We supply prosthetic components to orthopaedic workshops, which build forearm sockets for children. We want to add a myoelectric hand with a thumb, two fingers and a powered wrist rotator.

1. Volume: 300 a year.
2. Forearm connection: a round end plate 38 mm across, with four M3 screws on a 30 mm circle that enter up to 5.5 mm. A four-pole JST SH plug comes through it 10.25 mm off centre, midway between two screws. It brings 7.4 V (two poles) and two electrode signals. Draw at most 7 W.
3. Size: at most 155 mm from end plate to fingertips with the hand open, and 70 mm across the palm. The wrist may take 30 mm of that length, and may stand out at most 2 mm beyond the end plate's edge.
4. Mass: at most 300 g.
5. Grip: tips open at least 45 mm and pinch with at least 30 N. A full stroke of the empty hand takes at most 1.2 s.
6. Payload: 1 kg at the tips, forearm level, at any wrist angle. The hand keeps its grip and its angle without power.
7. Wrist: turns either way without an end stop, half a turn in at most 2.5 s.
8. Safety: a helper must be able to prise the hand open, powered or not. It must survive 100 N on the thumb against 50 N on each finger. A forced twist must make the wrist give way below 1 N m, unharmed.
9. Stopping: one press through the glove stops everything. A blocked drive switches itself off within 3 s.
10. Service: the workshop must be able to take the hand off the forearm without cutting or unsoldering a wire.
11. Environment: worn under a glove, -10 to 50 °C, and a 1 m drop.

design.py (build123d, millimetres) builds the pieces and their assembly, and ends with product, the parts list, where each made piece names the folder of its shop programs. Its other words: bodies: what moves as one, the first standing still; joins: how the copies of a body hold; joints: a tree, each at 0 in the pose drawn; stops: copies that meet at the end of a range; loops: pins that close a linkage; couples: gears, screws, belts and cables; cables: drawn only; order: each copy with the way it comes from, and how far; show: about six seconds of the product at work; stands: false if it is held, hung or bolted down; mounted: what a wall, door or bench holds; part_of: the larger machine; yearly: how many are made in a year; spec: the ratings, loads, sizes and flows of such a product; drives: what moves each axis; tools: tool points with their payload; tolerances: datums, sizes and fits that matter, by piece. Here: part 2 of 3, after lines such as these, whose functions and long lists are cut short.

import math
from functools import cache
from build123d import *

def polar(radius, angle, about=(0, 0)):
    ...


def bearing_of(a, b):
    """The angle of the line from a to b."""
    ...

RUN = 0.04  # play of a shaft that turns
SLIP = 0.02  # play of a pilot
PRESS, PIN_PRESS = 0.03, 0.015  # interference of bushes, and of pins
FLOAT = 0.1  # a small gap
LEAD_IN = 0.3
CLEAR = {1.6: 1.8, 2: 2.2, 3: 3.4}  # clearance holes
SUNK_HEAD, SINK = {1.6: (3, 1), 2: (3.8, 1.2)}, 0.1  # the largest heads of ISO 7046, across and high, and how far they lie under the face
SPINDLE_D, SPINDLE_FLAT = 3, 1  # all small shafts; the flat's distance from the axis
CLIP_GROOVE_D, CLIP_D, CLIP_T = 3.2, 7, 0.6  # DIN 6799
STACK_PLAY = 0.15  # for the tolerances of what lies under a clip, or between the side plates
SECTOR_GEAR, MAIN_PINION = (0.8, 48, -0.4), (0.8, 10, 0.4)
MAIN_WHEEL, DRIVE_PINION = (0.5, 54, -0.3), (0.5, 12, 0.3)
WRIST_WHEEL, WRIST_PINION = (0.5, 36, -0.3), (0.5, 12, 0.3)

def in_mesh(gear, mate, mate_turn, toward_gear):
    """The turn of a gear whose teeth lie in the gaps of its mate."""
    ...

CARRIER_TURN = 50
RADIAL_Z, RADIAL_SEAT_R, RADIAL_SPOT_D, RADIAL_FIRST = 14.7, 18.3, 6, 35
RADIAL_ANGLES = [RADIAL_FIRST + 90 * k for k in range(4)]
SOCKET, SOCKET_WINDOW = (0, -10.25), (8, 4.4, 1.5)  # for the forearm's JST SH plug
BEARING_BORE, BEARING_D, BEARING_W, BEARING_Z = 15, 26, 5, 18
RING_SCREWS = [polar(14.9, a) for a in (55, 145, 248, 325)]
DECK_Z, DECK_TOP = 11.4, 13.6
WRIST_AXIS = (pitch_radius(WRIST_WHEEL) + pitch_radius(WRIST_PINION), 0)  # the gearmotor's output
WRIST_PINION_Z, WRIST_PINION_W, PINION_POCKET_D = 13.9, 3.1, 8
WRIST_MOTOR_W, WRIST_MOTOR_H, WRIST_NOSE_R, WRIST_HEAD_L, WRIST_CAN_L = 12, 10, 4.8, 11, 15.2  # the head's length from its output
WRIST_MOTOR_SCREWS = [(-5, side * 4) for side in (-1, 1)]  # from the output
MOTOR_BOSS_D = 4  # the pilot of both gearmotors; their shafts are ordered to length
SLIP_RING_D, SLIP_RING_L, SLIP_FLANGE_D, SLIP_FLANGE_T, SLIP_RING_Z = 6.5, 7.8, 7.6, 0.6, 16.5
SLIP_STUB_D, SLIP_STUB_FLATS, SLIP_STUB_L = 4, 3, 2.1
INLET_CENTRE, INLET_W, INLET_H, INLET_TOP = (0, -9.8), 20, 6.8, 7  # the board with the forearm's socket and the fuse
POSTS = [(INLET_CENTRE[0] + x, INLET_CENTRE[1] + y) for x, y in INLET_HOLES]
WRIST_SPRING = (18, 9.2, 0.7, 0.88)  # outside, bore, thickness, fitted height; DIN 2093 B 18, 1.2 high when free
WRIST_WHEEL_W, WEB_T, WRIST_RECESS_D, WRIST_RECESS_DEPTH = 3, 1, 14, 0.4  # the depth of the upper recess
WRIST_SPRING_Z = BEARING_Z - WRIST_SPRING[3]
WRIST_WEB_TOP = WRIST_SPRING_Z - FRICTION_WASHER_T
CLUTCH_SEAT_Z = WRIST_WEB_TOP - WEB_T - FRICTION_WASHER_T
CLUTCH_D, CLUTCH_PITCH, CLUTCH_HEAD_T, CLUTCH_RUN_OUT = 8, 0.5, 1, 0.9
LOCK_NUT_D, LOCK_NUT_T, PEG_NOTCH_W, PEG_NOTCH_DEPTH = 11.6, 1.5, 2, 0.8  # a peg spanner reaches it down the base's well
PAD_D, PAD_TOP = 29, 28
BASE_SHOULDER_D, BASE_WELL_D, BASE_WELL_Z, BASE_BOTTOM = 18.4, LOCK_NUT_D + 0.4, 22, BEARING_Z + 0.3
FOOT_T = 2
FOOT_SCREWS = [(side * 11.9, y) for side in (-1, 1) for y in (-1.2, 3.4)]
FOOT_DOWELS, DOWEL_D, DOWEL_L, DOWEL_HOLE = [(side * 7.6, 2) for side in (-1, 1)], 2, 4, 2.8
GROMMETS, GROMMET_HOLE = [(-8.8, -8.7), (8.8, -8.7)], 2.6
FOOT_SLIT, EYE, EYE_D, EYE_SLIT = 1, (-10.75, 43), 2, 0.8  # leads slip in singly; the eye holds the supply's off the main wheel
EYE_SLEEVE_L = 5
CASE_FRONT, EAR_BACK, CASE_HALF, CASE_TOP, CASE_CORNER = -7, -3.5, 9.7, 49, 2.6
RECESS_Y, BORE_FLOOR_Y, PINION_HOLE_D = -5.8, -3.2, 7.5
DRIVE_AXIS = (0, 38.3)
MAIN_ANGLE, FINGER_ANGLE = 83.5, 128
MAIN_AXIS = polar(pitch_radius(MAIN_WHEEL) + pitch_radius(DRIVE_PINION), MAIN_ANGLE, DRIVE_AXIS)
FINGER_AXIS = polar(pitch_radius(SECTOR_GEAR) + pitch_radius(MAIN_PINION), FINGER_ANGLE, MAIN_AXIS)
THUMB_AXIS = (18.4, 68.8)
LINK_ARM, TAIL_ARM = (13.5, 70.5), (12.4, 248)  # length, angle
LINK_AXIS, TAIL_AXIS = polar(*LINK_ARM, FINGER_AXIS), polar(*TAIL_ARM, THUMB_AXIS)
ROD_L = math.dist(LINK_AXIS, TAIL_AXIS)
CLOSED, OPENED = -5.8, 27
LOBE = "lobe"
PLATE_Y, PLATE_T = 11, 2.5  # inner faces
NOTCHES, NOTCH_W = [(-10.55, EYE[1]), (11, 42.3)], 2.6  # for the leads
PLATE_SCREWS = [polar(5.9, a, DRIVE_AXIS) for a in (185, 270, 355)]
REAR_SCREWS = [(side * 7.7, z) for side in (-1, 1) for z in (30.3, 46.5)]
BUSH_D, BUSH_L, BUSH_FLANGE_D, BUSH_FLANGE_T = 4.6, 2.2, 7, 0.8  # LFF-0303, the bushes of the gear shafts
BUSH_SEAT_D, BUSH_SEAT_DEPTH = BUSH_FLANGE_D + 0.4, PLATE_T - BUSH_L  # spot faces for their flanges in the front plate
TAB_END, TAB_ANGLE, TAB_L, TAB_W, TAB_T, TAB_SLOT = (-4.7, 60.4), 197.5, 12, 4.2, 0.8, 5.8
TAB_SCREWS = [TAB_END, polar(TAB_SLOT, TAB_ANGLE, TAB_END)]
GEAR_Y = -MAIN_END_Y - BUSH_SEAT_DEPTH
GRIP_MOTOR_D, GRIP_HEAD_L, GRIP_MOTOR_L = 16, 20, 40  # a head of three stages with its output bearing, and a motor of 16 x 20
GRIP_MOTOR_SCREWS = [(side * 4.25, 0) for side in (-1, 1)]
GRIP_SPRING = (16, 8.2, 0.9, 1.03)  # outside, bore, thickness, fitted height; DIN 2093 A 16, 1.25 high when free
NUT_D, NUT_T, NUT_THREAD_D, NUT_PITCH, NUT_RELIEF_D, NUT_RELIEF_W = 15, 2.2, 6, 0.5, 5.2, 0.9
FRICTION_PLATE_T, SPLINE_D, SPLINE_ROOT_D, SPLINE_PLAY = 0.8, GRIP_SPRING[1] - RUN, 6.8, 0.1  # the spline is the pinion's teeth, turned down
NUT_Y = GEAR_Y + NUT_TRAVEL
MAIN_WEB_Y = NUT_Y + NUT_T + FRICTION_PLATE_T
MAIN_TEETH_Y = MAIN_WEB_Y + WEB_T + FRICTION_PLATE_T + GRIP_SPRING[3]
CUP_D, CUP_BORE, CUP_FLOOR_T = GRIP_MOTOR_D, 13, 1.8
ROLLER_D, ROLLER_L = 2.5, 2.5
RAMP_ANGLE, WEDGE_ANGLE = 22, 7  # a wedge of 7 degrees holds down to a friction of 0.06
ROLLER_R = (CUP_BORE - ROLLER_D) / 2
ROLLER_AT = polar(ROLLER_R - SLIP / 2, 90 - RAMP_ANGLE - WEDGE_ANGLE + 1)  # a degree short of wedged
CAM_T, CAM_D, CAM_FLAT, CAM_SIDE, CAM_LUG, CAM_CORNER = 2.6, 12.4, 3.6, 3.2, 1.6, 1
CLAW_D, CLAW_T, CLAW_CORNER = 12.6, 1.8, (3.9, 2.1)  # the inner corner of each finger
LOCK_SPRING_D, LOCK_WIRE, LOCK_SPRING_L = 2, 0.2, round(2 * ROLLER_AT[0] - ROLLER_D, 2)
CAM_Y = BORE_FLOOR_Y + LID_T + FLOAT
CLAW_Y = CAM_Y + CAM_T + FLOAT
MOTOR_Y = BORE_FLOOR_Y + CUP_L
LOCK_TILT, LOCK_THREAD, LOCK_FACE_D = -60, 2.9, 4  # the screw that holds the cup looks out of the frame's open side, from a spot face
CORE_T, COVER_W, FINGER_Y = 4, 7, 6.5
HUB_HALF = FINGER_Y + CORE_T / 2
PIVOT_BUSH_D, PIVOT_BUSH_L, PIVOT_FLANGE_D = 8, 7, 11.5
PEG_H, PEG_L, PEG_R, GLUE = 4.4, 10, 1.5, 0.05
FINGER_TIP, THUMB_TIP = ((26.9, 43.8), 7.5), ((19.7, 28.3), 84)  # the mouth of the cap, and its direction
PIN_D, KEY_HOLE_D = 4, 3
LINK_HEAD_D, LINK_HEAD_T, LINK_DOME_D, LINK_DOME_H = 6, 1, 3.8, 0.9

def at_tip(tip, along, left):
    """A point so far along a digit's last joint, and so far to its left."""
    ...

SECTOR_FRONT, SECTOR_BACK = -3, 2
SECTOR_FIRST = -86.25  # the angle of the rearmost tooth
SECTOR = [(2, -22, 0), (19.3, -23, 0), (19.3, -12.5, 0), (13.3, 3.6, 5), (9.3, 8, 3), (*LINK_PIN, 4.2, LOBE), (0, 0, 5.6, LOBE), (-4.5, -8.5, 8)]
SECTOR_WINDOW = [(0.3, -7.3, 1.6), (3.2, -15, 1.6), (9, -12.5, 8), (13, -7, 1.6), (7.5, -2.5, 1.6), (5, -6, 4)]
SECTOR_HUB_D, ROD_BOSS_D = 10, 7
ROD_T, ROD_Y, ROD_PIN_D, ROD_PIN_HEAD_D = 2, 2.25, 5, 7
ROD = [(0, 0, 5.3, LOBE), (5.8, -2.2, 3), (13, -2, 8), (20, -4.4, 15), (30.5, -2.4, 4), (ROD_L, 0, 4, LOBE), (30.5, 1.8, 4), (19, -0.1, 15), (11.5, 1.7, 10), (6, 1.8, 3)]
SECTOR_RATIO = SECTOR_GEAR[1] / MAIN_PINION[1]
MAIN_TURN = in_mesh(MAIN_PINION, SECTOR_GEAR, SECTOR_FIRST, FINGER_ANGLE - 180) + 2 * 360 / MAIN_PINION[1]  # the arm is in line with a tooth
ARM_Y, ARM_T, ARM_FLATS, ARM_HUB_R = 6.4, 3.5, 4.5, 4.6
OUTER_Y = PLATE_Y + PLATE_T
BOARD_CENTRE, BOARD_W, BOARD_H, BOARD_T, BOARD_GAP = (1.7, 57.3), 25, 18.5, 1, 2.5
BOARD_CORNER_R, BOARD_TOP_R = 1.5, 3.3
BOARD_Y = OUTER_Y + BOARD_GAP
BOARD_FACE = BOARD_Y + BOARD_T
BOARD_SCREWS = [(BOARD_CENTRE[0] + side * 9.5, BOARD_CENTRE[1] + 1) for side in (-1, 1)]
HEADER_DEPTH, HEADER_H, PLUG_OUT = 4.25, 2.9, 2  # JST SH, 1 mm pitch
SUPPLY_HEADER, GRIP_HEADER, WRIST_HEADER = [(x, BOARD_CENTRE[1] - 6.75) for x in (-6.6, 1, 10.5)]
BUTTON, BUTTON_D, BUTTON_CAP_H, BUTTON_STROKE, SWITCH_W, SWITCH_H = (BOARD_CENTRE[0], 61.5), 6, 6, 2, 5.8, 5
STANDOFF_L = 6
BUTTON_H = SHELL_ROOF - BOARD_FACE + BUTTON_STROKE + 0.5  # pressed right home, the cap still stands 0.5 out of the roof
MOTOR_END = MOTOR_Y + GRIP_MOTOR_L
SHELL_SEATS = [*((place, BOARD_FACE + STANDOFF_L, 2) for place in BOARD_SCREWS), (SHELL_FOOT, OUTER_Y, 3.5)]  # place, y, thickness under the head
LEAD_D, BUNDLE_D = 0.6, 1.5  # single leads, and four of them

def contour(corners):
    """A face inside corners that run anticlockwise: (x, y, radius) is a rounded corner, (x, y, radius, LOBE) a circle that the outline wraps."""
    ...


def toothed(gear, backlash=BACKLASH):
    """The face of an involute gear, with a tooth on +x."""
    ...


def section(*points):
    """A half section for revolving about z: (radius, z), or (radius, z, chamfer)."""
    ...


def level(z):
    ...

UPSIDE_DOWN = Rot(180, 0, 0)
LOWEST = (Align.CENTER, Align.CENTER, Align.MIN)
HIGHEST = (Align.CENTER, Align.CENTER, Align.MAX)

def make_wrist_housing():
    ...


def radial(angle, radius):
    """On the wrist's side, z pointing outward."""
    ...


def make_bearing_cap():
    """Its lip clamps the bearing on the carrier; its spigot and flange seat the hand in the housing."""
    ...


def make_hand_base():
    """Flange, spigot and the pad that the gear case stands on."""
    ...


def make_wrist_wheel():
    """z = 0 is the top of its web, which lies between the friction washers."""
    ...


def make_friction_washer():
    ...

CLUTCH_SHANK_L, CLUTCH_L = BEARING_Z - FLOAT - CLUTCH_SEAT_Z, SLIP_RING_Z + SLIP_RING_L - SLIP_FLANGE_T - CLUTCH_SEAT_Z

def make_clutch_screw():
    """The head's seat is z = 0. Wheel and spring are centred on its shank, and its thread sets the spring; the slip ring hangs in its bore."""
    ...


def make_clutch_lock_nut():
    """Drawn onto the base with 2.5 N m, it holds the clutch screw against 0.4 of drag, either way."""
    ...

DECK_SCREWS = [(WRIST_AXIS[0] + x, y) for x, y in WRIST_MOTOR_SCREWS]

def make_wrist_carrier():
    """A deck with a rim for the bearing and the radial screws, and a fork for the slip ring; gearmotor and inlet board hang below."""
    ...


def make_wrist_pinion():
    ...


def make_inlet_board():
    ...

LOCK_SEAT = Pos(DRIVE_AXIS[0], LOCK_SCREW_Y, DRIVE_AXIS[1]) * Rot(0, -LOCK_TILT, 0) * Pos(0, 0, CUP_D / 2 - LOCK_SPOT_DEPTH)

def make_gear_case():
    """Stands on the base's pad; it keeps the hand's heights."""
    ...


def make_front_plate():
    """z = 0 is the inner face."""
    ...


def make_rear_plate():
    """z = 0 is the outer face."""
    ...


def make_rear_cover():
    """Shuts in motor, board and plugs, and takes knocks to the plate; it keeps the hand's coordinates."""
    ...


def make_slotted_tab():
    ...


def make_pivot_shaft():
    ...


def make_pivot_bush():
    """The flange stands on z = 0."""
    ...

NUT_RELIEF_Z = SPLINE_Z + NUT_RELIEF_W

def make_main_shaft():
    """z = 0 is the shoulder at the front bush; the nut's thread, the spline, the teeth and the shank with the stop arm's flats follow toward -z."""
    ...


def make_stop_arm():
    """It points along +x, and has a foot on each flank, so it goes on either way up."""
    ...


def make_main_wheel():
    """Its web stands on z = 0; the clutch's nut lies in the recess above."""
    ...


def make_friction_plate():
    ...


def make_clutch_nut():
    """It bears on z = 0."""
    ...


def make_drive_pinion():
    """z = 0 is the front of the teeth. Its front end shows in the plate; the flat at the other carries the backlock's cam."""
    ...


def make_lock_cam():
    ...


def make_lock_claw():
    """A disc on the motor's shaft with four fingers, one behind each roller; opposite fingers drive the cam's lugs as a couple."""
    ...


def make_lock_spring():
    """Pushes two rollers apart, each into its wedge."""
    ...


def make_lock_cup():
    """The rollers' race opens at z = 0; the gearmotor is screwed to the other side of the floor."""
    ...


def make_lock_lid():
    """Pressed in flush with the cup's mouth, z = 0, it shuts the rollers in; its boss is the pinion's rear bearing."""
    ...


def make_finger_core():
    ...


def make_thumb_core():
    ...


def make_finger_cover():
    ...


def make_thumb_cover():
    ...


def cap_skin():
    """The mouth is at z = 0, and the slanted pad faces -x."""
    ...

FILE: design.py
def cap_socket():
    half, depth, radius = PEG_H / 2 + GLUE, PEG_L + GLUE, PEG_R + GLUE
    with BuildPart() as socket:
        with BuildSketch(Plane.XZ):
            add(contour([(-half, 0, 0), (half, 0, 0), (half, depth, radius), (-half, depth, radius)]))
        extrude(amount=CORE_T / 2 + GLUE, both=True)
    return socket.part


def make_tip_cap():
    with BuildPart() as cap:
        add(cap_skin())
        add(cap_socket(), mode=Mode.SUBTRACT)
    return cap.part


SECTOR_HALF = FINGER_Y - CORE_T / 2


def sector_body(rim):
    """The sector inside that rim, with a rearmost tooth on +x; its bosses space the fingers, and the rod turns on the small one behind."""
    turn = Rot(0, 0, -SECTOR_FIRST)
    with BuildPart() as sector:
        with BuildSketch(level(-SECTOR_BACK)):
            add(turn * contour(SECTOR))
            add(rim, mode=Mode.INTERSECT)
            add(turn * contour(SECTOR_WINDOW), mode=Mode.SUBTRACT)
        extrude(amount=SECTOR_BACK - SECTOR_FRONT)
        for place, outside, bore in (((0, 0), SECTOR_HUB_D, PIVOT_BUSH_D), (SECTOR_PIN, ROD_BOSS_D - RUN, PIN_D)):
            with Locations(place):
                Cylinder(outside / 2, 2 * SECTOR_HALF)
                Hole(bore / 2)
    return sector.part


SECTOR_PIN = polar(LINK_ARM[0], LINK_ARM[1] - SECTOR_FIRST)


def make_sector():
    return sector_body(toothed(SECTOR_GEAR))


def make_connecting_rod():
    with BuildPart() as rod:
        with BuildSketch():
            add(contour(ROD))
            Circle(ROD_BOSS_D / 2, mode=Mode.SUBTRACT)
            with Locations((ROD_L, 0)):
                Circle(ROD_PIN_D / 2, mode=Mode.SUBTRACT)
        extrude(amount=ROD_T)
    return rod.part


def clip_groove(z):
    """Both sides of the groove beyond a stack that ends at z."""
    return z - STACK_PLAY, z - STACK_PLAY - CLIP_T - FLOAT / 2


def clipped_end(r, z):
    """The half section of a pin of radius r from the stack's end at z, through its clip's groove, to its tip."""
    tip, (above, below) = PIN_D / 2 - FLOAT / 2, clip_groove(z)
    return [(r, above), (CLIP_GROOVE_D / 2, above), (CLIP_GROOVE_D / 2, below), (tip, below), (tip, below - 1, LEAD_IN), (0, below - 1)]


def make_link_pin():
    """Its head stands on z = 0."""
    r, end = (PIN_D + PIN_PRESS) / 2, -2 * HUB_HALF
    dome_r = (LINK_DOME_D**2 / 4 + LINK_DOME_H**2) / (2 * LINK_DOME_H)
    with BuildPart() as pin:
        with Locations((0, 0, LINK_HEAD_T + LINK_DOME_H - dome_r)):
            Sphere(dome_r)
        split(bisect_by=level(LINK_HEAD_T))
        revolve(section((0, LINK_HEAD_T), (LINK_HEAD_D / 2, LINK_HEAD_T, LEAD_IN), (LINK_HEAD_D / 2, 0), (r, 0), *clipped_end(r, end)), Axis.Z)
    return pin.part


ROD_PIN_SHOULDER, ROD_PIN_HEAD_T = ROD_Y + ROD_T + 0.25 - CORE_T / 2, 1


def make_rod_pin():
    """Its shoulder stands on z = 0."""
    r, shoulder, top = (PIN_D + PIN_PRESS) / 2, (ROD_PIN_D - RUN) / 2, ROD_PIN_SHOULDER + ROD_PIN_HEAD_T
    with BuildPart() as pin:
        revolve(section((0, top), (ROD_PIN_HEAD_D / 2, top, LEAD_IN), (ROD_PIN_HEAD_D / 2, ROD_PIN_SHOULDER), (shoulder, ROD_PIN_SHOULDER), (shoulder, 0), (r, 0),
                        *clipped_end(r, -CORE_T)), Axis.Z)
    return pin.part


def on_board(place):
    """From the hand's (x, z) to the board's own (x, y): its parts face +y."""
    return (BOARD_CENTRE[0] - place[0], place[1] - BOARD_CENTRE[1])


def make_control_board():
    with BuildPart() as board:
        with BuildSketch():
            add(contour([(x * BOARD_W / 2, y * BOARD_H / 2, BOARD_TOP_R if y > 0 else BOARD_CORNER_R) for x, y in ((-1, -1), (1, -1), (1, 1), (-1, 1))]))
            with Locations(*map(on_board, BOARD_SCREWS)):
                Circle(CLEAR[2] / 2, mode=Mode.SUBTRACT)
        extrude(amount=BOARD_T)
    return board.part


# ======================================================================== bought parts
def cross_recess(d, depth):
    """From z = 0 down."""
    with BuildPart() as recess:
        for turn in (0, 90):
            with BuildSketch(Plane.XZ.rotated((0, 0, turn))):
                Polygon((-0.1 * d, -depth), (0.1 * d, -depth), (0.55 * d, 0), (-0.55 * d, 0), align=None)
            extrude(amount=0.12 * d, both=True)
    return recess.part


def make_pan_screw(d, length):
    """ISO 7045."""
    head, high = {1.6: (3.2, 1.3), 3: (5.6, 2.4)}[d]
    recess = Pos(0, 0, high) * cross_recess(d, 0.7 * high)
    with BuildPart() as screw:
        revolve(section((0, high), (head / 2, high), (head / 2, 0), (d / 2, 0), (d / 2, -length, 0.12 * d), (0, -length)), Axis.Z)
        fillet(screw.edges().group_by(Axis.Z)[-1], 0.7 * high)
        add(recess, mode=Mode.SUBTRACT)
    return screw.part


def keyed_screw(profile, top, key, depth):
    with BuildPart() as screw:
        revolve(profile, Axis.Z)
        with BuildSketch(level(top)):
            RegularPolygon(key / 2, 6, major_radius=False)
        extrude(amount=-depth, mode=Mode.SUBTRACT)
    return screw.part


def make_cap_screw(length):
    """ISO 4762 M2."""
    return keyed_screw(section((0, 2), (1.9, 2, 0.15), (1.9, 0), (1, 0), (1, -length, 0.24), (0, -length)), 2, 1.5, 1.1)


def make_sunk_screw(d, length):
    """ISO 7046, with its largest head."""
    (head, high), recess = SUNK_HEAD[d], cross_recess(d, 0.6 * d)
    with BuildPart() as screw:
        revolve(section((0, 0), (head / 2, 0), (head / 2, (head - d) / 2 - high), (d / 2, -high), (d / 2, -length, 0.12 * d), (0, -length)), Axis.Z)
        add(recess, mode=Mode.SUBTRACT)
    return screw.part


def make_lock_screw():
    """ISO 4026 M2.5 x 3."""
    return keyed_screw(section((0, 0), (1.25, 0), (1.25, -3, 0.3), (0, -3)), 0, 1.3, 1.2)


def make_tube(bore, outside, length):
    with BuildPart() as tube:
        revolve(section((bore / 2, 0), (outside / 2, 0), (outside / 2, length), (bore / 2, length)), Axis.Z)
    return tube.part


def make_dowel(d, length):
    with BuildPart() as dowel:
        revolve(section((0, 0), (d / 2, 0, 0.2), (d / 2, length, 0.2), (0, length)), Axis.Z)
    return dowel.part


def make_clip():
    """DIN 6799, open toward +x."""
    with BuildPart() as clip:
        with BuildSketch():
            Circle(CLIP_D / 2)
            Circle(CLIP_GROOVE_D / 2, mode=Mode.SUBTRACT)
            Rectangle(CLIP_D, 0.85 * CLIP_GROOVE_D, align=(Align.MIN, Align.CENTER), mode=Mode.SUBTRACT)
        extrude(amount=CLIP_T)
    return clip.part


def make_outer_ring(bore, outside, width):
    """A bearing's outer ring with its shields, on z = 0."""
    inner, land = bore / 2 + 0.17 * (outside - bore), outside / 2 - 0.16 * (outside - bore)
    with BuildPart() as ring:
        revolve(section((inner, 0.3), (land, 0.3), (land, 0), (outside / 2, 0, 0.2), (outside / 2, width, 0.2), (land, width), (land, width - 0.3), (inner, width - 0.3)), Axis.Z)
    return ring.part


def make_inner_ring(bore, outside, width):
    outer = bore / 2 + 0.16 * (outside - bore)
    edge = 0.03 * (outside - bore)
    with BuildPart() as ring:
        revolve(section((bore / 2, 0, edge), (outer, 0), (outer, width), (bore / 2, width, edge)), Axis.Z)
    return ring.part


def make_gear_bush():
    """The flange stands on z = 0."""
    r = (BUSH_D + PRESS) / 2
    with BuildPart() as bush:
        revolve(section((SPINDLE_D / 2, -BUSH_L), (r, -BUSH_L, 0.15), (r, 0), (BUSH_FLANGE_D / 2, 0), (BUSH_FLANGE_D / 2, BUSH_FLANGE_T), (SPINDLE_D / 2, BUSH_FLANGE_T)), Axis.Z)
    return bush.part


def make_disc_spring(outside, bore, thick, high):
    """As fitted: its inner edge stands on z = 0, its outer edge is uppermost."""
    inner, outer, land = bore / 2, outside / 2, 0.3
    with BuildPart() as spring:
        revolve(section((inner, 0), (inner + land, 0), (outer, high - thick), (outer, high), (outer - land, high), (inner, thick)), Axis.Z)
    return spring.part


STANDOFF_THREAD, STANDOFF_STUD = 4.8, BOARD_FACE - PLATE_Y


def make_standoff():
    with BuildPart() as standoff:
        with BuildSketch():
            RegularPolygon(2, 6, major_radius=False)
        extrude(amount=STANDOFF_L)
        Cylinder(1, STANDOFF_STUD, align=HIGHEST)
        with Locations((0, 0, STANDOFF_L)):
            Hole(1, STANDOFF_THREAD)
    return standoff.part


def make_stop_switch():
    with BuildPart() as switch:
        Box(SWITCH_W, SWITCH_W, SWITCH_H, align=LOWEST)
        revolve(section((0, SWITCH_H), (1.25, SWITCH_H), (1.25, BUTTON_H - BUTTON_CAP_H), (BUTTON_D / 2, BUTTON_H - BUTTON_CAP_H), (BUTTON_D / 2, BUTTON_H, 0.5),
                        (0, BUTTON_H)), Axis.Z)
    return switch.part


def make_board_pad():
    with BuildPart() as pad:
        Cone(2.1, 2.5, BOARD_GAP, align=HIGHEST)
    return pad.part


MOTOR_THREAD_DEPTH, MOTOR_SHAFT_IN = 3.4, 6


def motor_face(motor, screws):
    """Adds the pilot, the shaft's bore and two tapped holes to a gearmotor whose face is at z = 0."""
    with BuildPart() as faced:
        add(motor)
        Cylinder((MOTOR_BOSS_D - RUN) / 2, 1.2, align=LOWEST)
        Cylinder(SPINDLE_D / 2 + SLIP, 2 * MOTOR_SHAFT_IN, mode=Mode.SUBTRACT)
        with Locations(*screws):
            Cylinder(0.8, MOTOR_THREAD_DEPTH, align=HIGHEST, mode=Mode.SUBTRACT)
    return faced.part


def make_grip_gearmotor():
    r = (GRIP_MOTOR_D - RUN - SLIP) / 2
    with BuildPart() as motor:
        revolve(section((0, 0), (r, 0, 0.2), (r, 0.3 - GRIP_HEAD_L), (r - 0.3, -GRIP_HEAD_L), (r, -0.3 - GRIP_HEAD_L), (r, -GRIP_MOTOR_L, 0.6), (0, -GRIP_MOTOR_L)), Axis.Z)
    return motor_face(motor.part, GRIP_MOTOR_SCREWS)


WRIST_PLUG_Z = INLET_TOP + HEADER_H / 2
WRIST_SOCKET = Pos(0, WRIST_MOTOR_W / 2 + HEADER_DEPTH, WRIST_PLUG_Z + HEADER_H / 2) * Rot(-90, 0, 0)  # the gearmotor's own, in the carrier's frame


def make_wrist_gearmotor():
    """The output stands at the origin; the motor lies toward -x, with a terminal board and a socket along its side."""
    half, socket = WRIST_MOTOR_W / 2, Pos(-WRIST_AXIS[0], 0, -DECK_Z) * WRIST_SOCKET * make_header(2)
    with BuildPart() as motor:
        extrude(contour([(-WRIST_HEAD_L, -half, 0), (1, -half, 2), (0, 0, WRIST_NOSE_R, LOBE), (1, half, 2), (-WRIST_HEAD_L, half, 0)]), -WRIST_MOTOR_H)
        with BuildSketch(Plane.YZ.offset(-WRIST_HEAD_L)):
            with Locations((0, -WRIST_MOTOR_H / 2)):
                Circle(half - FLOAT)
                Rectangle(WRIST_MOTOR_W, WRIST_MOTOR_H - 2 * FLOAT, mode=Mode.INTERSECT)
                Rectangle(half, 7.4, align=(Align.MIN, Align.CENTER))
        extrude(amount=-WRIST_CAN_L)
        add(socket)
    return motor_face(motor.part, WRIST_MOTOR_SCREWS)


def make_motor_shaft(length, flat_from):
    with BuildPart() as shaft:
        revolve(section((0, FLOAT / 2 - MOTOR_SHAFT_IN), (SPINDLE_D / 2 - 0.01, FLOAT / 2 - MOTOR_SHAFT_IN), (SPINDLE_D / 2 - 0.01, length, 0.15), (0, length)), Axis.Z)
        with Locations((SPINDLE_FLAT - SLIP, 0, flat_from)):
            Box(1, 4, length, align=(Align.MIN, Align.CENTER, Align.MIN), mode=Mode.SUBTRACT)
    return shaft.part


def make_slip_ring_rotor():
    """The capsule, which turns with the hand; six leads leave its upper end."""
    r, flange = (SLIP_RING_D - GLUE) / 2, SLIP_RING_L - SLIP_FLANGE_T
    with BuildPart() as rotor:
        revolve(section((SLIP_STUB_D / 2, 0), (r, 0, LEAD_IN), (r, flange), (SLIP_FLANGE_D / 2, flange), (SLIP_FLANGE_D / 2, SLIP_RING_L), (0, SLIP_RING_L), (0, SLIP_RING_L - 1),
                        (SLIP_STUB_D / 2, SLIP_RING_L - 1)), Axis.Z)
    return rotor.part


def make_slip_ring_stator():
    """The spindle; the carrier's fork holds its flats, and six leads leave its lower end."""
    r, top = (SLIP_STUB_D - GLUE) / 2, SLIP_RING_L - 1 - FLOAT / 2
    with BuildPart() as stator:
        revolve(section((0, -SLIP_STUB_L), (r, -SLIP_STUB_L), (r, top), (0, top)), Axis.Z)
        with Locations(*[(side * (SLIP_STUB_FLATS + 1) / 2, 0) for side in (-1, 1)]):
            Box(1, SLIP_STUB_D, SLIP_STUB_L, align=HIGHEST, mode=Mode.SUBTRACT)
    return stator.part


GROMMET_H = 2.6


def make_grommet():
    """Split, so that it goes round the leads; squeezed into its hole, it grips them."""
    bore, shank = BUNDLE_D / 2, GROMMET_HOLE / 2 + FLOAT
    with BuildPart() as grommet:
        revolve(section((bore, -1), (bore + 0.45, -FOOT_T), (shank, -FOOT_T, 0.15), (shank, 0), (1.65, 0), (1.65, GROMMET_H, 0.5), (bore, GROMMET_H)), Axis.Z)
    return grommet.part


def make_header(poles):
    """A JST SH socket; its mouth is at z = 0, and its side at y = 0 lies on the board."""
    with BuildPart() as header:
        Box(poles + 2, HEADER_H, HEADER_DEPTH, align=(Align.CENTER, Align.MIN, Align.MAX))
        with Locations((0, HEADER_H / 2)):
            Box(poles + 1, 1.8, 3, align=HIGHEST, mode=Mode.SUBTRACT)
    return header.part


def make_plug(poles):
    with BuildPart() as plug:
        with Locations((0, HEADER_H / 2)):
            Box(poles + 1 + PRESS, 1.8 + PRESS, 3, align=HIGHEST)
            Box(poles + 1.4, 2.6, PLUG_OUT, align=LOWEST)
    return plug.part


# ======================================================================== places
def facing(place, y, turn=0):
    """At (x, z) and y, with the piece's z toward the front; turn is anticlockwise as seen from there."""
    return Pos(place[0], y, place[1]) * Rot(90, 0, 0) * Rot(0, 0, turn)


def backing(place, y, turn=0):
    """The same, with the piece's z toward the rear."""
    return facing(place, y, turn) * UPSIDE_DOWN


def cap_place(axis, y, tip, back):
    """back: 1 if the digit's back is on its left."""
    return facing(axis, y) * Pos(*tip[0]) * Rot(0, 0, tip[1]) * Rot(0, 90, 0) * Rot(0, 0, 90 * back)


DRIVE_TURN = in_mesh(DRIVE_PINION, MAIN_WHEEL, MAIN_TURN, MAIN_ANGLE - 180)
CARRIER = Rot(0, 0, CARRIER_TURN)
WRIST_MOTOR = CARRIER * Pos(*WRIST_AXIS, DECK_Z)
WRIST_SHAFT = WRIST_MOTOR * Rot(0, 0, in_mesh(WRIST_PINION, WRIST_WHEEL, -CARRIER_TURN, 0))
GRIP_MOTOR = facing(DRIVE_AXIS, MOTOR_Y, LOCK_TILT)
BACKLOCK = facing(DRIVE_AXIS, CAM_Y + CAM_T / 2, DRIVE_TURN)
INLET_Z, INLET_MOUTH_Y = INLET_TOP - BOARD_T, INLET_CENTRE[1] - INLET_H / 2 + 0.8
UPRIGHT = Pos(0, -HEADER_H / 2, HEADER_DEPTH)  # a top-entry header on its board
FOREARM_SOCKET, RING_HEADER = CARRIER * Pos(*SOCKET, INLET_Z) * UPSIDE_DOWN * UPRIGHT, CARRIER * Pos(0, INLET_MOUTH_Y, INLET_TOP) * Rot(90, 0, 0)
SUPPLY_MOUTH, GRIP_MOUTH, WRIST_MOUTH = [backing(place, BOARD_FACE) * UPRIGHT for place in (SUPPLY_HEADER, GRIP_HEADER, WRIST_HEADER)]
PIVOT_ENDS = [(end, axis, side) for end, side in ((facing, -1), (backing, 1)) for axis in (FINGER_AXIS, THUMB_AXIS)]
WASHER_T = 0.5

if __name__ == "__main__":
    pan_screw, tab_screw, inlet_screw = make_pan_screw(3, 6), make_pan_screw(1.6, 3), make_pan_screw(1.6, 4)
    foot_screw, cover_screw, bearing_screw = make_cap_screw(5), make_cap_screw(6), make_cap_screw(12)
    motor_screw, plate_screw, standoff, gear_bush, pivot_bush = make_sunk_screw(1.6, 4), make_sunk_screw(2, 6), make_standoff(), make_gear_bush(), make_pivot_bush()
    finger_core, finger_cover, tip_cap, pivot_shaft = make_finger_core(), make_finger_cover(), make_tip_cap(), make_pivot_shaft()
    washer, spacer, dowel, pin_clip, grommet = make_tube(3.2, 7, WASHER_T), make_tube(2.2, 4, BOARD_GAP), make_dowel(DOWEL_D, DOWEL_L), make_clip(), make_grommet()
    friction_washer, friction_plate, roller, lock_spring = make_friction_washer(), make_friction_plate(), make_dowel(ROLLER_D, ROLLER_L), make_lock_spring()
    supply_header, supply_plug, motor_header, motor_plug = make_header(4), make_plug(4), make_header(2), make_plug(2)
    assembly = Compound(children=[
        CARRIER * make_wrist_housing(),  # Wrist housing-1
        *[CARRIER * radial(a, RADIAL_SEAT_R) * pan_screw for a in RADIAL_ANGLES],  # Radial screw
        CARRIER * make_bearing_cap(),  # Bearing cap-1
        Pos(0, 0, BEARING_Z) * make_outer_ring(BEARING_BORE, BEARING_D - SLIP / 2, BEARING_W),  # Wrist bearing outer ring-1
        Pos(0, 0, BEARING_Z) * make_inner_ring(BEARING_BORE, BEARING_D, BEARING_W),  # Wrist bearing inner ring-1
        Location() * make_hand_base(),  # Hand base-1
        Pos(0, 0, CLUTCH_SEAT_Z) * make_clutch_screw(),  # Clutch screw-1
        *[Pos(0, 0, z) * friction_washer for z in (CLUTCH_SEAT_Z, WRIST_WEB_TOP)],  # Friction washer
        Pos(0, 0, WRIST_WEB_TOP) * make_wrist_wheel(),  # Wrist wheel-1
        Pos(0, 0, WRIST_SPRING_Z) * make_disc_spring(*WRIST_SPRING),  # Wrist disc spring-1
        Pos(0, 0, BASE_WELL_Z) * make_clutch_lock_nut(),  # Clutch lock nut-1
        Pos(0, 0, SLIP_RING_Z) * make_slip_ring_rotor(),  # Slip ring rotor-1
        CARRIER * Pos(0, 0, SLIP_RING_Z) * make_slip_ring_stator(),  # Slip ring stator-1
        CARRIER * make_wrist_carrier(),  # Wrist carrier-1
        *[CARRIER * Pos(*p, DECK_Z) * UPSIDE_DOWN * bearing_screw for p in RING_SCREWS],  # Bearing screw
        WRIST_MOTOR * make_wrist_gearmotor(),  # Wrist gearmotor-1
        WRIST_SHAFT * make_motor_shaft(WRIST_PINION_Z + WRIST_PINION_W - DECK_Z, WRIST_PINION_Z - DECK_Z),  # Wrist gearmotor shaft-1
        *[CARRIER * Pos(*p, DECK_TOP - SINK) * motor_screw for p in DECK_SCREWS],  # Motor screw
        WRIST_SHAFT * Pos(0, 0, WRIST_PINION_Z - DECK_Z) * make_wrist_pinion(),  # Wrist pinion-1
        CARRIER * Pos(*INLET_CENTRE, INLET_Z) * make_inlet_board(),  # Inlet board-1
        *[CARRIER * Pos(*p, INLET_Z) * UPSIDE_DOWN * inlet_screw for p in POSTS],  # Inlet screw
        FOREARM_SOCKET * supply_header,  # Supply socket-1
        RING_HEADER * supply_header,  # Slip ring header-1
        *[Pos(*p, PAD_TOP - DOWEL_L / 2) * dowel for p in FOOT_DOWELS],  # Dowel
        Location() * make_gear_case(),  # Gear case-1
        *[Pos(*p, PAD_TOP + FOOT_T) * foot_screw for p in FOOT_SCREWS],  # Foot screw
        *[Pos(*p, PAD_TOP + FOOT_T) * grommet for p in GROMMETS],  # Grommet
        backing(EYE, CASE_FRONT) * make_tube(BUNDLE_D, EYE_D + PRESS, EYE_SLEEVE_L),  # Eye sleeve-1
        facing((0, 0), -PLATE_Y) * make_front_plate(),  # Front plate-1
        facing((0, 0), OUTER_Y) * make_rear_plate(),  # Rear plate-1
        backing(DRIVE_AXIS, -PLATE_Y - BUSH_SEAT_DEPTH) * gear_bush,  # Gear bush-1
        backing(MAIN_AXIS, -PLATE_Y - BUSH_SEAT_DEPTH) * gear_bush,  # Gear bush-2
        facing(MAIN_AXIS, PLATE_Y) * gear_bush,  # Gear bush-3
        *[backing(p, BORE_FLOOR_Y - SINK) * plate_screw for p in PLATE_SCREWS],  # Front plate screw

        *[backing(p, OUTER_Y - SINK) * plate_screw for p in REAR_SCREWS],  # Rear plate screw
        facing(MAIN_AXIS, GEAR_Y, MAIN_TURN) * make_main_shaft(),  # Main shaft-1
        facing(MAIN_AXIS, MAIN_TEETH_Y) * make_disc_spring(*GRIP_SPRING),  # Grip disc spring-1
        *[facing(MAIN_AXIS, y, MAIN_TURN) * friction_plate for y in (MAIN_WEB_Y + WEB_T + FRICTION_PLATE_T, MAIN_WEB_Y)],  # Friction plate
        facing(MAIN_AXIS, MAIN_WEB_Y + WEB_T, MAIN_TURN) * make_main_wheel(),  # Main wheel-1
        facing(MAIN_AXIS, NUT_Y + NUT_T) * make_clutch_nut(),  # Clutch nut-1
        backing(MAIN_AXIS, ARM_Y, MAIN_TURN) * make_stop_arm(),  # Stop arm-1
        facing(DRIVE_AXIS, GEAR_Y, DRIVE_TURN) * make_drive_pinion(),  # Drive pinion-1
        facing(DRIVE_AXIS, BORE_FLOOR_Y) * make_lock_lid(),  # Lock lid-1
        BACKLOCK * Pos(0, 0, -CAM_T / 2) * make_lock_cam(),  # Lock cam-1
        *[BACKLOCK * Pos(x * ROLLER_AT[0], y * ROLLER_AT[1], -ROLLER_L / 2) * roller for y in (-1, 1) for x in (-1, 1)],  # Lock roller
        *[BACKLOCK * Pos(-LOCK_SPRING_L / 2, y * ROLLER_AT[1]) * Rot(0, 90, 0) * lock_spring for y in (-1, 1)],  # Lock spring
        facing(DRIVE_AXIS, CLAW_Y + CLAW_T, DRIVE_TURN) * make_lock_claw(),  # Lock claw-1
        backing(DRIVE_AXIS, BORE_FLOOR_Y, LOCK_TILT) * make_lock_cup(),  # Lock cup-1
        LOCK_SEAT * Pos(0, 0, 3) * make_lock_screw(),  # Lock screw-1
        GRIP_MOTOR * make_grip_gearmotor(),  # Grip gearmotor-1
        facing(DRIVE_AXIS, MOTOR_Y, DRIVE_TURN) * make_motor_shaft(MOTOR_Y - CLAW_Y, MOTOR_Y - CLAW_Y - CLAW_T),  # Grip gearmotor shaft-1
        *[GRIP_MOTOR * Pos(*p, CUP_FLOOR_T - SINK) * motor_screw for p in GRIP_MOTOR_SCREWS],  # Motor screw
        *[facing(axis, 0) * pivot_shaft for axis in (FINGER_AXIS, THUMB_AXIS)],  # Pivot shaft
        *[end(axis, side * OUTER_Y) * washer for end, axis, side in PIVOT_ENDS],  # Pivot washer
        *[end(axis, side * (OUTER_Y + WASHER_T), 15) * pan_screw for end, axis, side in PIVOT_ENDS],  # Pivot screw
        *[end(axis, side * HUB_HALF) * pivot_bush for end, axis, side in PIVOT_ENDS],  # Pivot bush
        *[facing(FINGER_AXIS, side * FINGER_Y) * finger_core for side in (-1, 1)],  # Finger core
        *[facing(FINGER_AXIS, side * FINGER_Y) * finger_cover for side in (-1, 1)],  # Finger cover
        *[cap_place(FINGER_AXIS, side * FINGER_Y, FINGER_TIP, 1) * tip_cap for side in (-1, 1)],  # Finger cap
        facing(FINGER_AXIS, 0, SECTOR_FIRST) * make_sector(),  # Sector-1
        facing(LINK_AXIS, -HUB_HALF) * make_link_pin(),  # Link pin-1
        backing(LINK_AXIS, HUB_HALF + STACK_PLAY + FLOAT / 4) * pin_clip,  # Pin clip-1
        facing(LINK_AXIS, ROD_Y + ROD_T, bearing_of(LINK_AXIS, TAIL_AXIS)) * make_connecting_rod(),  # Connecting rod-1
        facing(THUMB_AXIS, 0) * make_thumb_core(),  # Thumb core-1
        facing(THUMB_AXIS, 0) * make_thumb_cover(),  # Thumb cover-1
        cap_place(THUMB_AXIS, 0, THUMB_TIP, -1) * tip_cap,  # Thumb cap-1
        backing(TAIL_AXIS, CORE_T / 2) * make_rod_pin(),  # Rod pin-1
        facing(TAIL_AXIS, -CORE_T / 2 - STACK_PLAY - FLOAT / 4, 90) * pin_clip,  # Pin clip-2
        facing(TAB_END, -OUTER_Y, TAB_ANGLE) * make_slotted_tab(),  # Slotted tab-1
        *[facing(p, -OUTER_Y - TAB_T) * tab_screw for p in TAB_SCREWS],  # Tab screw
        *[backing(p, OUTER_Y) * spacer for p in BOARD_SCREWS],  # Board spacer
        facing(GRIP_HEADER, OUTER_Y) * make_board_pad(),  # Board pad-1
        backing(BOARD_CENTRE, BOARD_Y, 180) * make_control_board(),  # Control board-1
        *[backing(p, BOARD_FACE) * standoff for p in BOARD_SCREWS],  # Board standoff
        backing(BUTTON, BOARD_FACE) * make_stop_switch(),  # Stop switch-1
        SUPPLY_MOUTH * supply_header,  # Supply header-1
        WRIST_MOUTH * motor_header,  # Wrist motor header-1
        GRIP_MOUTH * motor_header,  # Grip motor header-1
        *[mouth * supply_plug for mouth in (RING_HEADER, SUPPLY_MOUTH)],  # Supply plug
        *[mouth * motor_plug for mouth in (CARRIER * WRIST_SOCKET, WRIST_MOUTH, GRIP_MOUTH)],  # Motor plug
        Location() * make_rear_cover(),  # Rear cover-1
        *[backing(p, y + thick) * cover_screw for p, y, thick in SHELL_SEATS],  # Cover screw
    ])


# ======================================================================== product
def made(folder, material, finish, **more):
    return {"folder": folder, "material": material, "finish": finish, **more}


def copies(name, count):
    return [f"{name}-{k + 1}" for k in range(count)]


def spot(place, y=0):
    return [place[0], y, place[1]]


def carried(x, y, z):
    """From the carrier's frame to the product's."""
    return list(Vector(x, y, z).rotate(Axis.Z, CARRIER_TURN))


def on_ramp(x, y):
    """Where a wedged roller touches the cam's ramp in that quarter."""
    across, up = polar(-ROLLER_D / 2, 90 - RAMP_ANGLE, polar(ROLLER_R, 90 - RAMP_ANGLE - WEDGE_ANGLE))
    return [x * across, y * up, CAM_T / 2]


def put(names, way=None, travel=None, **more):
    return {"put": names if isinstance(names, list) else [names], **({"from": way, "travel": travel} if way else {}), **more}


def male(d, pitch, length, start=0):
    return [{"male": True, "d": d, "pitch": pitch, "from": [0, 0, start], "to": [0, 0, length]}]


def tapped(d, pitch, places, top, depth):
    return [{"male": False, "d": d, "pitch": pitch, "from": [*p, top], "to": [*p, top - depth]} for p in places]


UP, DOWN, FRONT, REAR = [0, 0, 1], [0, 0, -1], [0, -1, 0], [0, 1, 0]
CHAMPAGNE, DARK_STEEL = "#9a9c7e anodised aluminium", "blackened steel"
# The grip's motor has 7.4 ohm and 5.8 mN m/A, and its head passes 70%. The rated torque takes 0.47 A and leaves 1.6 W of heat, 50 K if it never stopped;
# it runs a second at a time. The controller cuts it at 0.65 A, which is the peak, and the clutch slips before the 0.4 N m that the head bears.
GRIP_GEARMOTOR = ("planetary gearmotor 16 mm, 40 long, three stages, 100:1, coreless DC motor 7.4 V 12000 rpm 7.4 ohm with suppression capacitor, "
                  "0.18 N m rated, 0.26 N m peak")
WRIST_GEARMOTOR = ("self-locking worm gearmotor 12 mm, 370:1, hardened worm, output in ball bearings, DC motor N20 7.4 V 15000 rpm 0.8 A with suppression capacitor "
                   "and JST SH socket, 0.14 N m rated, 0.35 N m peak")
SLIP_RING = "capsule slip ring 6.5 mm, 6 ways of 1 A"
WRIST_BEARING = "crossed roller bearing CRBT155A, 15 x 26 x 5"
PLATE_SCREW = {"bought": "countersunk screw with cross recess, ISO 7046, M2x6", "finish": DARK_STEEL, "threads": male(2, 0.4, -6, -SUNK_HEAD[2][1])}
PINCH_POINT = polar(1, 0, [a + b for a, b in zip(FINGER_AXIS, at_tip(FINGER_TIP, 13, -1.3))])

LEAD_PITCH, FLAT_BEND_R, BUNDLE_BEND_R = LEAD_D + 0.02, 1.95, 2.3
PAIR, ROW, SQUARE = [(-0.5, 0), (0.5, 0)], [(k - 1.5, 0) for k in range(4)], [(u, v) for u in (-0.5, 0.5) for v in (-0.5, 0.5)]  # how leads lie side by side
ROTOR_TOP, STATOR_END, SLOT_MID = SLIP_RING_Z + SLIP_RING_L, SLIP_RING_Z - SLIP_STUB_L, WRIST_PLUG_Z + 2 * FLAT_BEND_R
PLUG_END = BOARD_FACE + HEADER_DEPTH + PLUG_OUT
LOOP_Y, MOTOR_TERMINAL_Y = PLUG_END + BUNDLE_BEND_R, MOTOR_END - 1.5


def leads(body, corners, radius, across, seats, colours):
    """Single leads that run side by side through the corners, each bend of that radius."""
    corners, across = [Vector(c) for c in corners], Vector(across).normalized()
    ways = [(b - a).normalized() for a, b in zip(corners, corners[1:])]
    stations = [(corners[0], ways[0], across)]
    for corner, before, after in zip(corners[1:], ways, ways[1:]):
        angle = before.get_angle(after)
        back, turned = radius * math.tan(math.radians(angle / 2)), across.rotate(Axis((0, 0, 0), before.cross(after)), angle)
        stations += [(corner - before * back, before, across), (corner + after * back, after, turned)]
        across = turned
    stations.append((corners[-1], ways[-1], across))
    stations = stations[:1] + [b for a, b in zip(stations, stations[1:]) if (b[0] - a[0]).length > FLOAT]
    return [{"d": LEAD_D, "finish": f"{colour} plastic", "through": [[body, list(at + (side * u + way.cross(side) * v) * LEAD_PITCH), list(way)] for at, way, side in stations]}
            for (u, v), colour in zip(seats, colours)]


def down_from_ring(side, plug_end, seats, colours):
    """From the slip ring's spindle, along the deck's slot and round into a plug."""
    near, far = side * 0.45, plug_end + side * FLAT_BEND_R
    corners = [(near, STATOR_END), (near, SLOT_MID), (far, SLOT_MID), (far, WRIST_PLUG_Z), (plug_end, WRIST_PLUG_Z)]
    return leads("forearm", [carried(0, y, z) for y, z in corners], FLAT_BEND_R, carried(1, 0, 0), seats, colours)


def up_from_ring(k, outside, header, seats):
    """From the slip ring's capsule, along a groove of the base, up through a grommet, past the case, through a notch and into a plug."""
    (x, y), groove = GROMMETS[k], ROTOR_TOP + BUNDLE_BEND_R
    corners = [(0.1 * x, 0.1 * y, ROTOR_TOP), (0.1 * x, 0.1 * y, groove), (x, y, groove), *outside, spot(NOTCHES[k], LOOP_Y), spot(header, LOOP_Y), spot(header, PLUG_END)]
    return leads("hand", corners, BUNDLE_BEND_R, (y, -x, 0), seats, ["white"] * len(seats))


product = {
    "name": "Child's myoelectric prosthetic hand with wrist rotator",
    "yearly": 300,
    "pieces": {
        "Wrist housing": made("wrist_housing", "aluminium 6061-T6", CHAMPAGNE),
        "Bearing cap": made("bearing_cap", "aluminium 7075-T6", "#a9b2b8 anodised aluminium"),
        "Hand base": made("hand_base", "aluminium 6061-T6", CHAMPAGNE),
        "Wrist wheel": made("wrist_wheel", "alloy steel 42CrMo4", DARK_STEEL),
        "Friction washer": made("friction_washer", "phosphor bronze", "bronze"),
        "Clutch screw": made("clutch_screw", "alloy steel 42CrMo4", DARK_STEEL, threads=male(CLUTCH_D, CLUTCH_PITCH, CLUTCH_L, CLUTCH_SHANK_L + CLUTCH_RUN_OUT)),
        "Clutch lock nut": made("clutch_lock_nut", "steel C45", DARK_STEEL, threads=tapped(CLUTCH_D, CLUTCH_PITCH, [(0, 0)], LOCK_NUT_T, LOCK_NUT_T)),
        "Wrist carrier": made("wrist_carrier", "aluminium 6061-T6", "aluminium"),
        "Wrist pinion": made("wrist_pinion", "alloy steel 42CrMo4", DARK_STEEL),
        "Inlet board": made("inlet_board", "FR4", "green"),
        "Gear case": made("gear_case", "aluminium 6061-T6", CHAMPAGNE),
        "Front plate": made("front_plate", "aluminium 6061-T6", CHAMPAGNE),
        "Rear plate": made("rear_plate", "aluminium 6061-T6", CHAMPAGNE),
        "Rear cover": made("rear_cover", "PA12", "#8d8f78 plastic"),
        "Slotted tab": made("slotted_tab", "stainless steel 304", "#6a6a74 steel"),
        "Pivot shaft": made("pivot_shaft", "stainless steel 303", "stainless steel"),
        "Pivot bush": made("pivot_bush", "phosphor bronze", "bronze"),
        "Main shaft": made("main_shaft", "case-hardening steel 16MnCr5", DARK_STEEL, threads=male(NUT_THREAD_D, NUT_PITCH, NUT_RELIEF_Z)),
        "Main wheel": made("main_wheel", "alloy steel 42CrMo4", DARK_STEEL),
        "Friction plate": made("friction_plate", "phosphor bronze", "bronze"),
        "Clutch nut": made("clutch_nut", "alloy steel 42CrMo4", DARK_STEEL, threads=tapped(NUT_THREAD_D, NUT_PITCH, [(0, 0)], NUT_T, NUT_T)),
        "Stop arm": made("stop_arm", "alloy steel 42CrMo4", DARK_STEEL),
        "Drive pinion": made("drive_pinion", "case-hardening steel 16MnCr5", DARK_STEEL),
        "Lock claw": made("lock_claw", "alloy steel 42CrMo4", DARK_STEEL),
        "Lock cam": made("lock_cam", "tool steel O1", "steel"),
        "Lock spring": made("lock_spring", "spring steel", "steel"),
        "Lock cup": made("lock_cup", "bearing steel 100Cr6", "steel"),
        "Lock lid": made("lock_lid", "phosphor bronze", "bronze"),
        "Finger core": made("finger_core", "aluminium 7075-T6", CHAMPAGNE),
        "Thumb core": made("thumb_core", "aluminium 7075-T6", CHAMPAGNE),
        "Finger cover": made("finger_cover", "TPU", "#ccd4d6 plastic"),
        "Thumb cover": made("thumb_cover", "TPU", "#ccd4d6 plastic"),
        "Finger cap": made("tip_cap", "rubber NBR", "#8fa5bd rubber"),
        "Thumb cap": made("tip_cap", "rubber NBR", "#8fa5bd rubber"),
        "Sector": made("sector", "alloy steel 42CrMo4", "#555a6c steel"),
        "Connecting rod": made("connecting_rod", "steel C45", DARK_STEEL),
        "Link pin": made("link_pin", "stainless steel 303", "stainless steel"),
        "Rod pin": made("rod_pin", "stainless steel 303", "stainless steel"),
        "Control board": made("control_board", "FR4", "green"),
        "Grip gearmotor": {"bought": GRIP_GEARMOTOR, "finish": "steel", "grams": 40, "threads": tapped(1.6, 0.35, GRIP_MOTOR_SCREWS, 0, MOTOR_THREAD_DEPTH)},
        "Grip gearmotor shaft": {"bought": GRIP_GEARMOTOR, "finish": "steel", "grams": 0.5},
        "Wrist gearmotor": {"bought": WRIST_GEARMOTOR, "finish": "steel", "grams": 14, "threads": tapped(1.6, 0.35, WRIST_MOTOR_SCREWS, 0, MOTOR_THREAD_DEPTH)},
        "Wrist gearmotor shaft": {"bought": WRIST_GEARMOTOR, "finish": "steel", "grams": 0.6},
        "Slip ring rotor": {"bought": SLIP_RING, "finish": "black plastic", "grams": 1},
        "Slip ring stator": {"bought": SLIP_RING, "finish": "black plastic", "grams": 0.5},
        "Wrist bearing outer ring": {"bought": WRIST_BEARING, "finish": "steel", "grams": 8},
        "Wrist bearing inner ring": {"bought": WRIST_BEARING, "finish": "steel", "grams": 4},
        "Lock roller": {"bought": "hardened bearing roller 2.5 x 2.5", "finish": "steel", "grams": 0.1},
        "Gear bush": {"bought": "flanged plain bearing LFF-0303, 3 x 4.6 x 3, PTFE on a steel back", "finish": "#3c3c42 steel", "grams": 0.3},
        "Wrist disc spring": {"bought": "disc spring DIN 2093 B 18, 18 x 9.2 x 0.7, free height 1.2", "finish": DARK_STEEL, "material": "spring steel", "grams": 1},
        "Grip disc spring": {"bought": "disc spring DIN 2093 A 16, 16 x 8.2 x 0.9, free height 1.25", "finish": DARK_STEEL, "material": "spring steel", "grams": 1},
        "Board pad": {"bought": "FOOT 5x2.5"},
        "Stop switch": {"bought": "latching push switch 5.8 x 5.8, stroke 2, with cap 6 x 6, surface-mount, 30 V 0.1 A", "finish": "black plastic", "grams": 0.5},
        "Supply socket": {"bought": "JST BM04B-SRSS-TB socket, 1 A", "finish": "ivory plastic", "grams": 0.1},
        "Slip ring header": {"bought": "JST SM04B-SRSS-TB socket, 1 A", "finish": "ivory plastic", "grams": 0.1},
        "Supply header": {"bought": "JST BM04B-SRSS-TB socket, 1 A", "finish": "ivory plastic", "grams": 0.1},
        "Wrist motor header": {"bought": "JST BM02B-SRSS-TB socket, 1 A", "finish": "ivory plastic", "grams": 0.1},
        "Grip motor header": {"bought": "JST BM02B-SRSS-TB socket, 1 A", "finish": "ivory plastic", "grams": 0.1},
        "Supply plug": {"bought": "JST SHR-04V-S keyed plug, 1 A", "finish": "white plastic", "grams": 0.1},
        "Motor plug": {"bought": "JST SHR-02V-S keyed plug, 1 A", "finish": "white plastic", "grams": 0.1},
        "Grommet": {"bought": "split cable grommet 1.5 x 2.6", "finish": "black rubber", "material": "rubber", "grams": 0.03},
        "Eye sleeve": {"bought": "split cable sleeve 1.5 x 2 x 5", "finish": "white rubber", "material": "rubber", "grams": 0.01},
        "Board spacer": {"bought": "spacer 2.2 x 4 x 2.5", "finish": "brass", "material": "brass C360", "grams": 0.2},
        "Board standoff": {"bought": "hexagon standoff M2 x 6, male and female", "finish": "brass", "material": "brass C360", "grams": 0.7,
                           "threads": male(2, 0.4, -STANDOFF_STUD) + tapped(2, 0.4, [(0, 0)], STANDOFF_L, STANDOFF_THREAD)},
        "Radial screw": {"bought": "ISO7045 M3x6", "finish": "#8e8e94 steel"},
        "Pivot screw": {"bought": "ISO7045 M3x6", "finish": "#8e8e94 steel"},
        "Pivot washer": {"bought": "ISO7089 M3", "finish": "#6a6a74 steel"},
        "Tab screw": {"bought": "ISO7045 M1.6x3", "finish": "#6a6a74 steel"},
        "Inlet screw": {"bought": "ISO7045 M1.6x4", "finish": "steel"},
        "Foot screw": {"bought": "ISO4762 M2x5", "finish": DARK_STEEL},
        "Cover screw": {"bought": "ISO4762 M2x6", "finish": DARK_STEEL},
        "Bearing screw": {"bought": "ISO4762 M2x12", "finish": DARK_STEEL},
        "Front plate screw": PLATE_SCREW,
        "Rear plate screw": PLATE_SCREW,
        "Motor screw": {"bought": "countersunk screw with cross recess, ISO 7046, M1.6x4", "finish": "steel", "threads": male(1.6, 0.35, -4, -SUNK_HEAD[1.6][1])},
        "Lock screw": {"bought": "ISO4026 M2.5x3"},
        "Dowel": {"bought": "ISO2338 2x4"},
        "Pin clip": {"bought": "DIN6799 3.2"},
    },
    "bodies": {
        "forearm": ["Wrist housing-1"],
        "hand": ["Hand base-1", "Wrist bearing inner ring-1", "Wrist wheel-1", "Wrist disc spring-1", *copies("Friction washer", 2), "Clutch screw-1", "Clutch lock nut-1", "Slip ring rotor-1",
                 *copies("Dowel", 2), "Gear case-1", *copies("Foot screw", 4), *copies("Grommet", 2), "Eye sleeve-1", "Front plate-1", "Rear plate-1", *copies("Gear bush", 3), *copies("Front plate screw", 3),
                 *copies("Rear plate screw", 4), "Lock cup-1", "Lock lid-1", "Lock screw-1", "Grip gearmotor-1", *copies("Motor screw", 4)[2:], *copies("Pivot shaft", 2),
                 *copies("Pivot washer", 4), *copies("Pivot screw", 4), "Slotted tab-1", *copies("Tab screw", 2), *copies("Board spacer", 2), "Board pad-1", "Control board-1",
                 *copies("Board standoff", 2), "Stop switch-1", "Supply header-1", "Supply plug-2", "Wrist motor header-1", "Grip motor header-1", *copies("Motor plug", 3)[1:],
                 "Rear cover-1", *copies("Cover screw", 3)],
        "wrist pinion": ["Wrist pinion-1", "Wrist gearmotor shaft-1"],
        "fingers": [*copies("Finger core", 2), *copies("Finger cover", 2), *copies("Finger cap", 2), "Sector-1", "Link pin-1", "Pin clip-1", "Pivot bush-1", "Pivot bush-3"],
        "thumb": ["Thumb core-1", "Thumb cover-1", "Thumb cap-1", "Rod pin-1", "Pin clip-2", "Pivot bush-2", "Pivot bush-4"],
        "rod": ["Connecting rod-1"],
        "main shaft": ["Main shaft-1", "Main wheel-1", "Grip disc spring-1", *copies("Friction plate", 2), "Clutch nut-1", "Stop arm-1"],
        "spindle": ["Drive pinion-1", "Lock cam-1", *copies("Lock roller", 4), *copies("Lock spring", 2), "Lock claw-1", "Grip gearmotor shaft-1"],
    },
    "joins": [  # dowels are drawn at their nominal size, and their grip comes from the tolerance classes
        ["Wrist bearing inner ring-1", "Hand base-1", "press"], ["Wrist pinion-1", "Wrist gearmotor shaft-1", "glue"],
        ["Slip ring rotor-1", "Clutch screw-1", "glue"],  # by soft silicone, which yields and can be peeled off
        ["Board pad-1", "Rear plate-1", "glue"],
        *[[name, "Hand base-1", "press"] for name in copies("Dowel", 2)], *[[name, "Gear case-1", "press"] for name in (*copies("Grommet", 2), "Eye sleeve-1")],
        ["Lock lid-1", "Lock cup-1", "press"],
        ["Gear bush-1", "Front plate-1", "press"], ["Gear bush-2", "Front plate-1", "press"], ["Gear bush-3", "Rear plate-1", "press"],
        *[[f"Finger cover-{k}", f"Finger core-{k}", "overmould"] for k in (1, 2)], ["Thumb cover-1", "Thumb core-1", "overmould"],
        *[[f"Finger cap-{k}", f"Finger core-{k}", "glue"] for k in (1, 2)], ["Thumb cap-1", "Thumb core-1", "glue"],
        ["Pivot bush-1", "Finger core-1", "press"], ["Pivot bush-3", "Finger core-2", "press"], ["Pivot bush-1", "Sector-1", "press"], ["Pivot bush-3", "Sector-1", "press"],
        *[["Link pin-1", name, "press"] for name in ("Finger core-1", "Sector-1", "Finger core-2")],
        *[[name, "Thumb core-1", "press"] for name in ("Pivot bush-2", "Pivot bush-4", "Rod pin-1")],
        ["Pin clip-1", "Link pin-1", "snap"], ["Pin clip-2", "Rod pin-1", "snap"],
        *[[name, "Inlet board-1", "solder"] for name in ("Supply socket-1", "Slip ring header-1")],
        *[[name, "Control board-1", "solder"] for name in ("Supply header-1", "Wrist motor header-1", "Grip motor header-1", "Stop switch-1")],
        # the plugs hold by their friction locks and pull out by hand
        ["Supply plug-1", "Slip ring header-1", "press"], ["Supply plug-2", "Supply header-1", "press"],
        ["Motor plug-1", "Wrist gearmotor-1", "press"], ["Motor plug-2", "Wrist motor header-1", "press"], ["Motor plug-3", "Grip motor header-1", "press"],
    ],
    "joints": [
        {"name": "wrist", "type": "hinge", "on": "forearm", "moves": "hand", "at": [0, 0, BEARING_Z + BEARING_W / 2], "axis": UP},
        {"name": "wrist pinion", "type": "hinge", "on": "forearm", "moves": "wrist pinion", "at": carried(*WRIST_AXIS, DECK_Z), "axis": UP},
        {"name": "fingers", "type": "hinge", "on": "hand", "moves": "fingers", "at": spot(FINGER_AXIS), "axis": FRONT, "range": [CLOSED, OPENED]},
        {"name": "thumb", "type": "hinge", "on": "hand", "moves": "thumb", "at": spot(THUMB_AXIS), "axis": FRONT},
        {"name": "rod", "type": "hinge", "on": "fingers", "moves": "rod", "at": spot(LINK_AXIS, ROD_Y + ROD_T / 2), "axis": FRONT},
        {"name": "main shaft", "type": "hinge", "on": "hand", "moves": "main shaft", "at": spot(MAIN_AXIS), "axis": FRONT},
        {"name": "spindle", "type": "hinge", "on": "hand", "moves": "spindle", "at": spot(DRIVE_AXIS, RECESS_Y), "axis": FRONT},
    ],
    "loops": [{"between": ["rod", "thumb"], "at": spot(TAIL_AXIS, ROD_Y + ROD_T / 2), "axis": FRONT}],
    "couples": [
        {"follows": "main shaft", "drive": "fingers", "ratio": -SECTOR_RATIO, "between": ["Main shaft-1", "Sector-1"]},
        {"follows": "spindle", "drive": "main shaft", "ratio": -MAIN_WHEEL[1] / DRIVE_PINION[1], "between": ["Drive pinion-1", "Main wheel-1"]},
        {"follows": "wrist pinion", "drive": "wrist", "ratio": -WRIST_WHEEL[1] / WRIST_PINION[1], "between": ["Wrist pinion-1", "Wrist wheel-1"]},
    ],
    "stops": [{"joint": "fingers", "at": OPENED, "between": ["Stop arm-1", "Gear case-1"]}, {"joint": "fingers", "at": CLOSED, "between": ["Finger cap-1", "Thumb cap-1"]}],
    "drives": [  # speed is without load
        # 36 N at the closed tips at the motor's cut-off, 52 N wide open. Its brake is the backlock
        {"joint": "fingers", "by": ["Grip gearmotor-1", "Grip gearmotor shaft-1"], "rated": 3.1, "peak": 4.5, "speed": 33, "brake": True},
        {"joint": "wrist", "by": ["Wrist gearmotor-1", "Wrist gearmotor shaft-1"], "rated": 0.39, "peak": 0.7, "speed": 81},
    ],
    "tools": [{"on": "Finger cap-1", "at": spot(PINCH_POINT, -FINGER_Y), "payload_kg": 1}],
    # Rails: 7.4 V, 0.9 A at most, from the 750 mAh battery in the forearm socket: supply socket, 1 A fuse on the inlet board, slip ring header, slip ring,
    #        supply header, and two MOSFETs that block a reversed battery and switch the rail;
    #        3.3 V, 10 mA, from the control board's regulator, for the controller.
    # Electrodes (open, close): supply socket, slip ring header, slip ring, supply header, two analogue inputs of the controller, pulled down so that an open line means rest.
    # Grip motor: a MOSFET bridge of 4 A with separate, interlocked gates, grip motor header, the motor's own pair; cut at 0.65 A, 0.9 A with its rotor held.
    # Wrist motor: a second such bridge, wrist motor header, slip ring, the gearmotor's socket; 0.8 A at stall.
    # The controller runs one motor at a time by PWM, as fast and hard as the muscle asks, and, once it has started, cuts it at 0.65 A,
    #        or after 2 s over its rated current (grip 0.47 A, wrist 0.35 A), as when the wrist's clutch slips; it then stays off until the muscle has relaxed;
    #        the same 2 s clock also runs while the command is under 90%, where a blocked motor may stay below its rated current;
    #        the shunt carries the pulses only, so the motor's current is its mean divided by the duty.
    # Stop: the latching button in the rear cover, pressed through the glove, cuts the rail. Backlock and worm need no output; there are no encoders.
    "cables": [
        *down_from_ring(-1, INLET_MOUTH_Y - PLUG_OUT, ROW, ["red", "black", "yellow", "blue"]),
        *down_from_ring(1, WRIST_MOTOR_W / 2 + HEADER_DEPTH + PLUG_OUT, PAIR, ["red", "black"]),
        *up_from_ring(0, [(*GROMMETS[0], 34), (EYE[0], -9.4, 38.5), spot(EYE, -9.4)], SUPPLY_HEADER, SQUARE),
        *up_from_ring(1, [(*GROMMETS[1], 35.3), (16, -8.5, 37.4), (16, -2, 37.4), spot(NOTCHES[1], 7)], WRIST_HEADER, PAIR),
        *leads("hand", [(GRIP_HEADER[0], MOTOR_TERMINAL_Y, DRIVE_AXIS[1] + GRIP_MOTOR_D / 2 - 0.2), spot(GRIP_HEADER, MOTOR_TERMINAL_Y), spot(GRIP_HEADER, PLUG_END)],
               BUNDLE_BEND_R, (1, 0, 0), PAIR, ["red", "black"]),
    ],
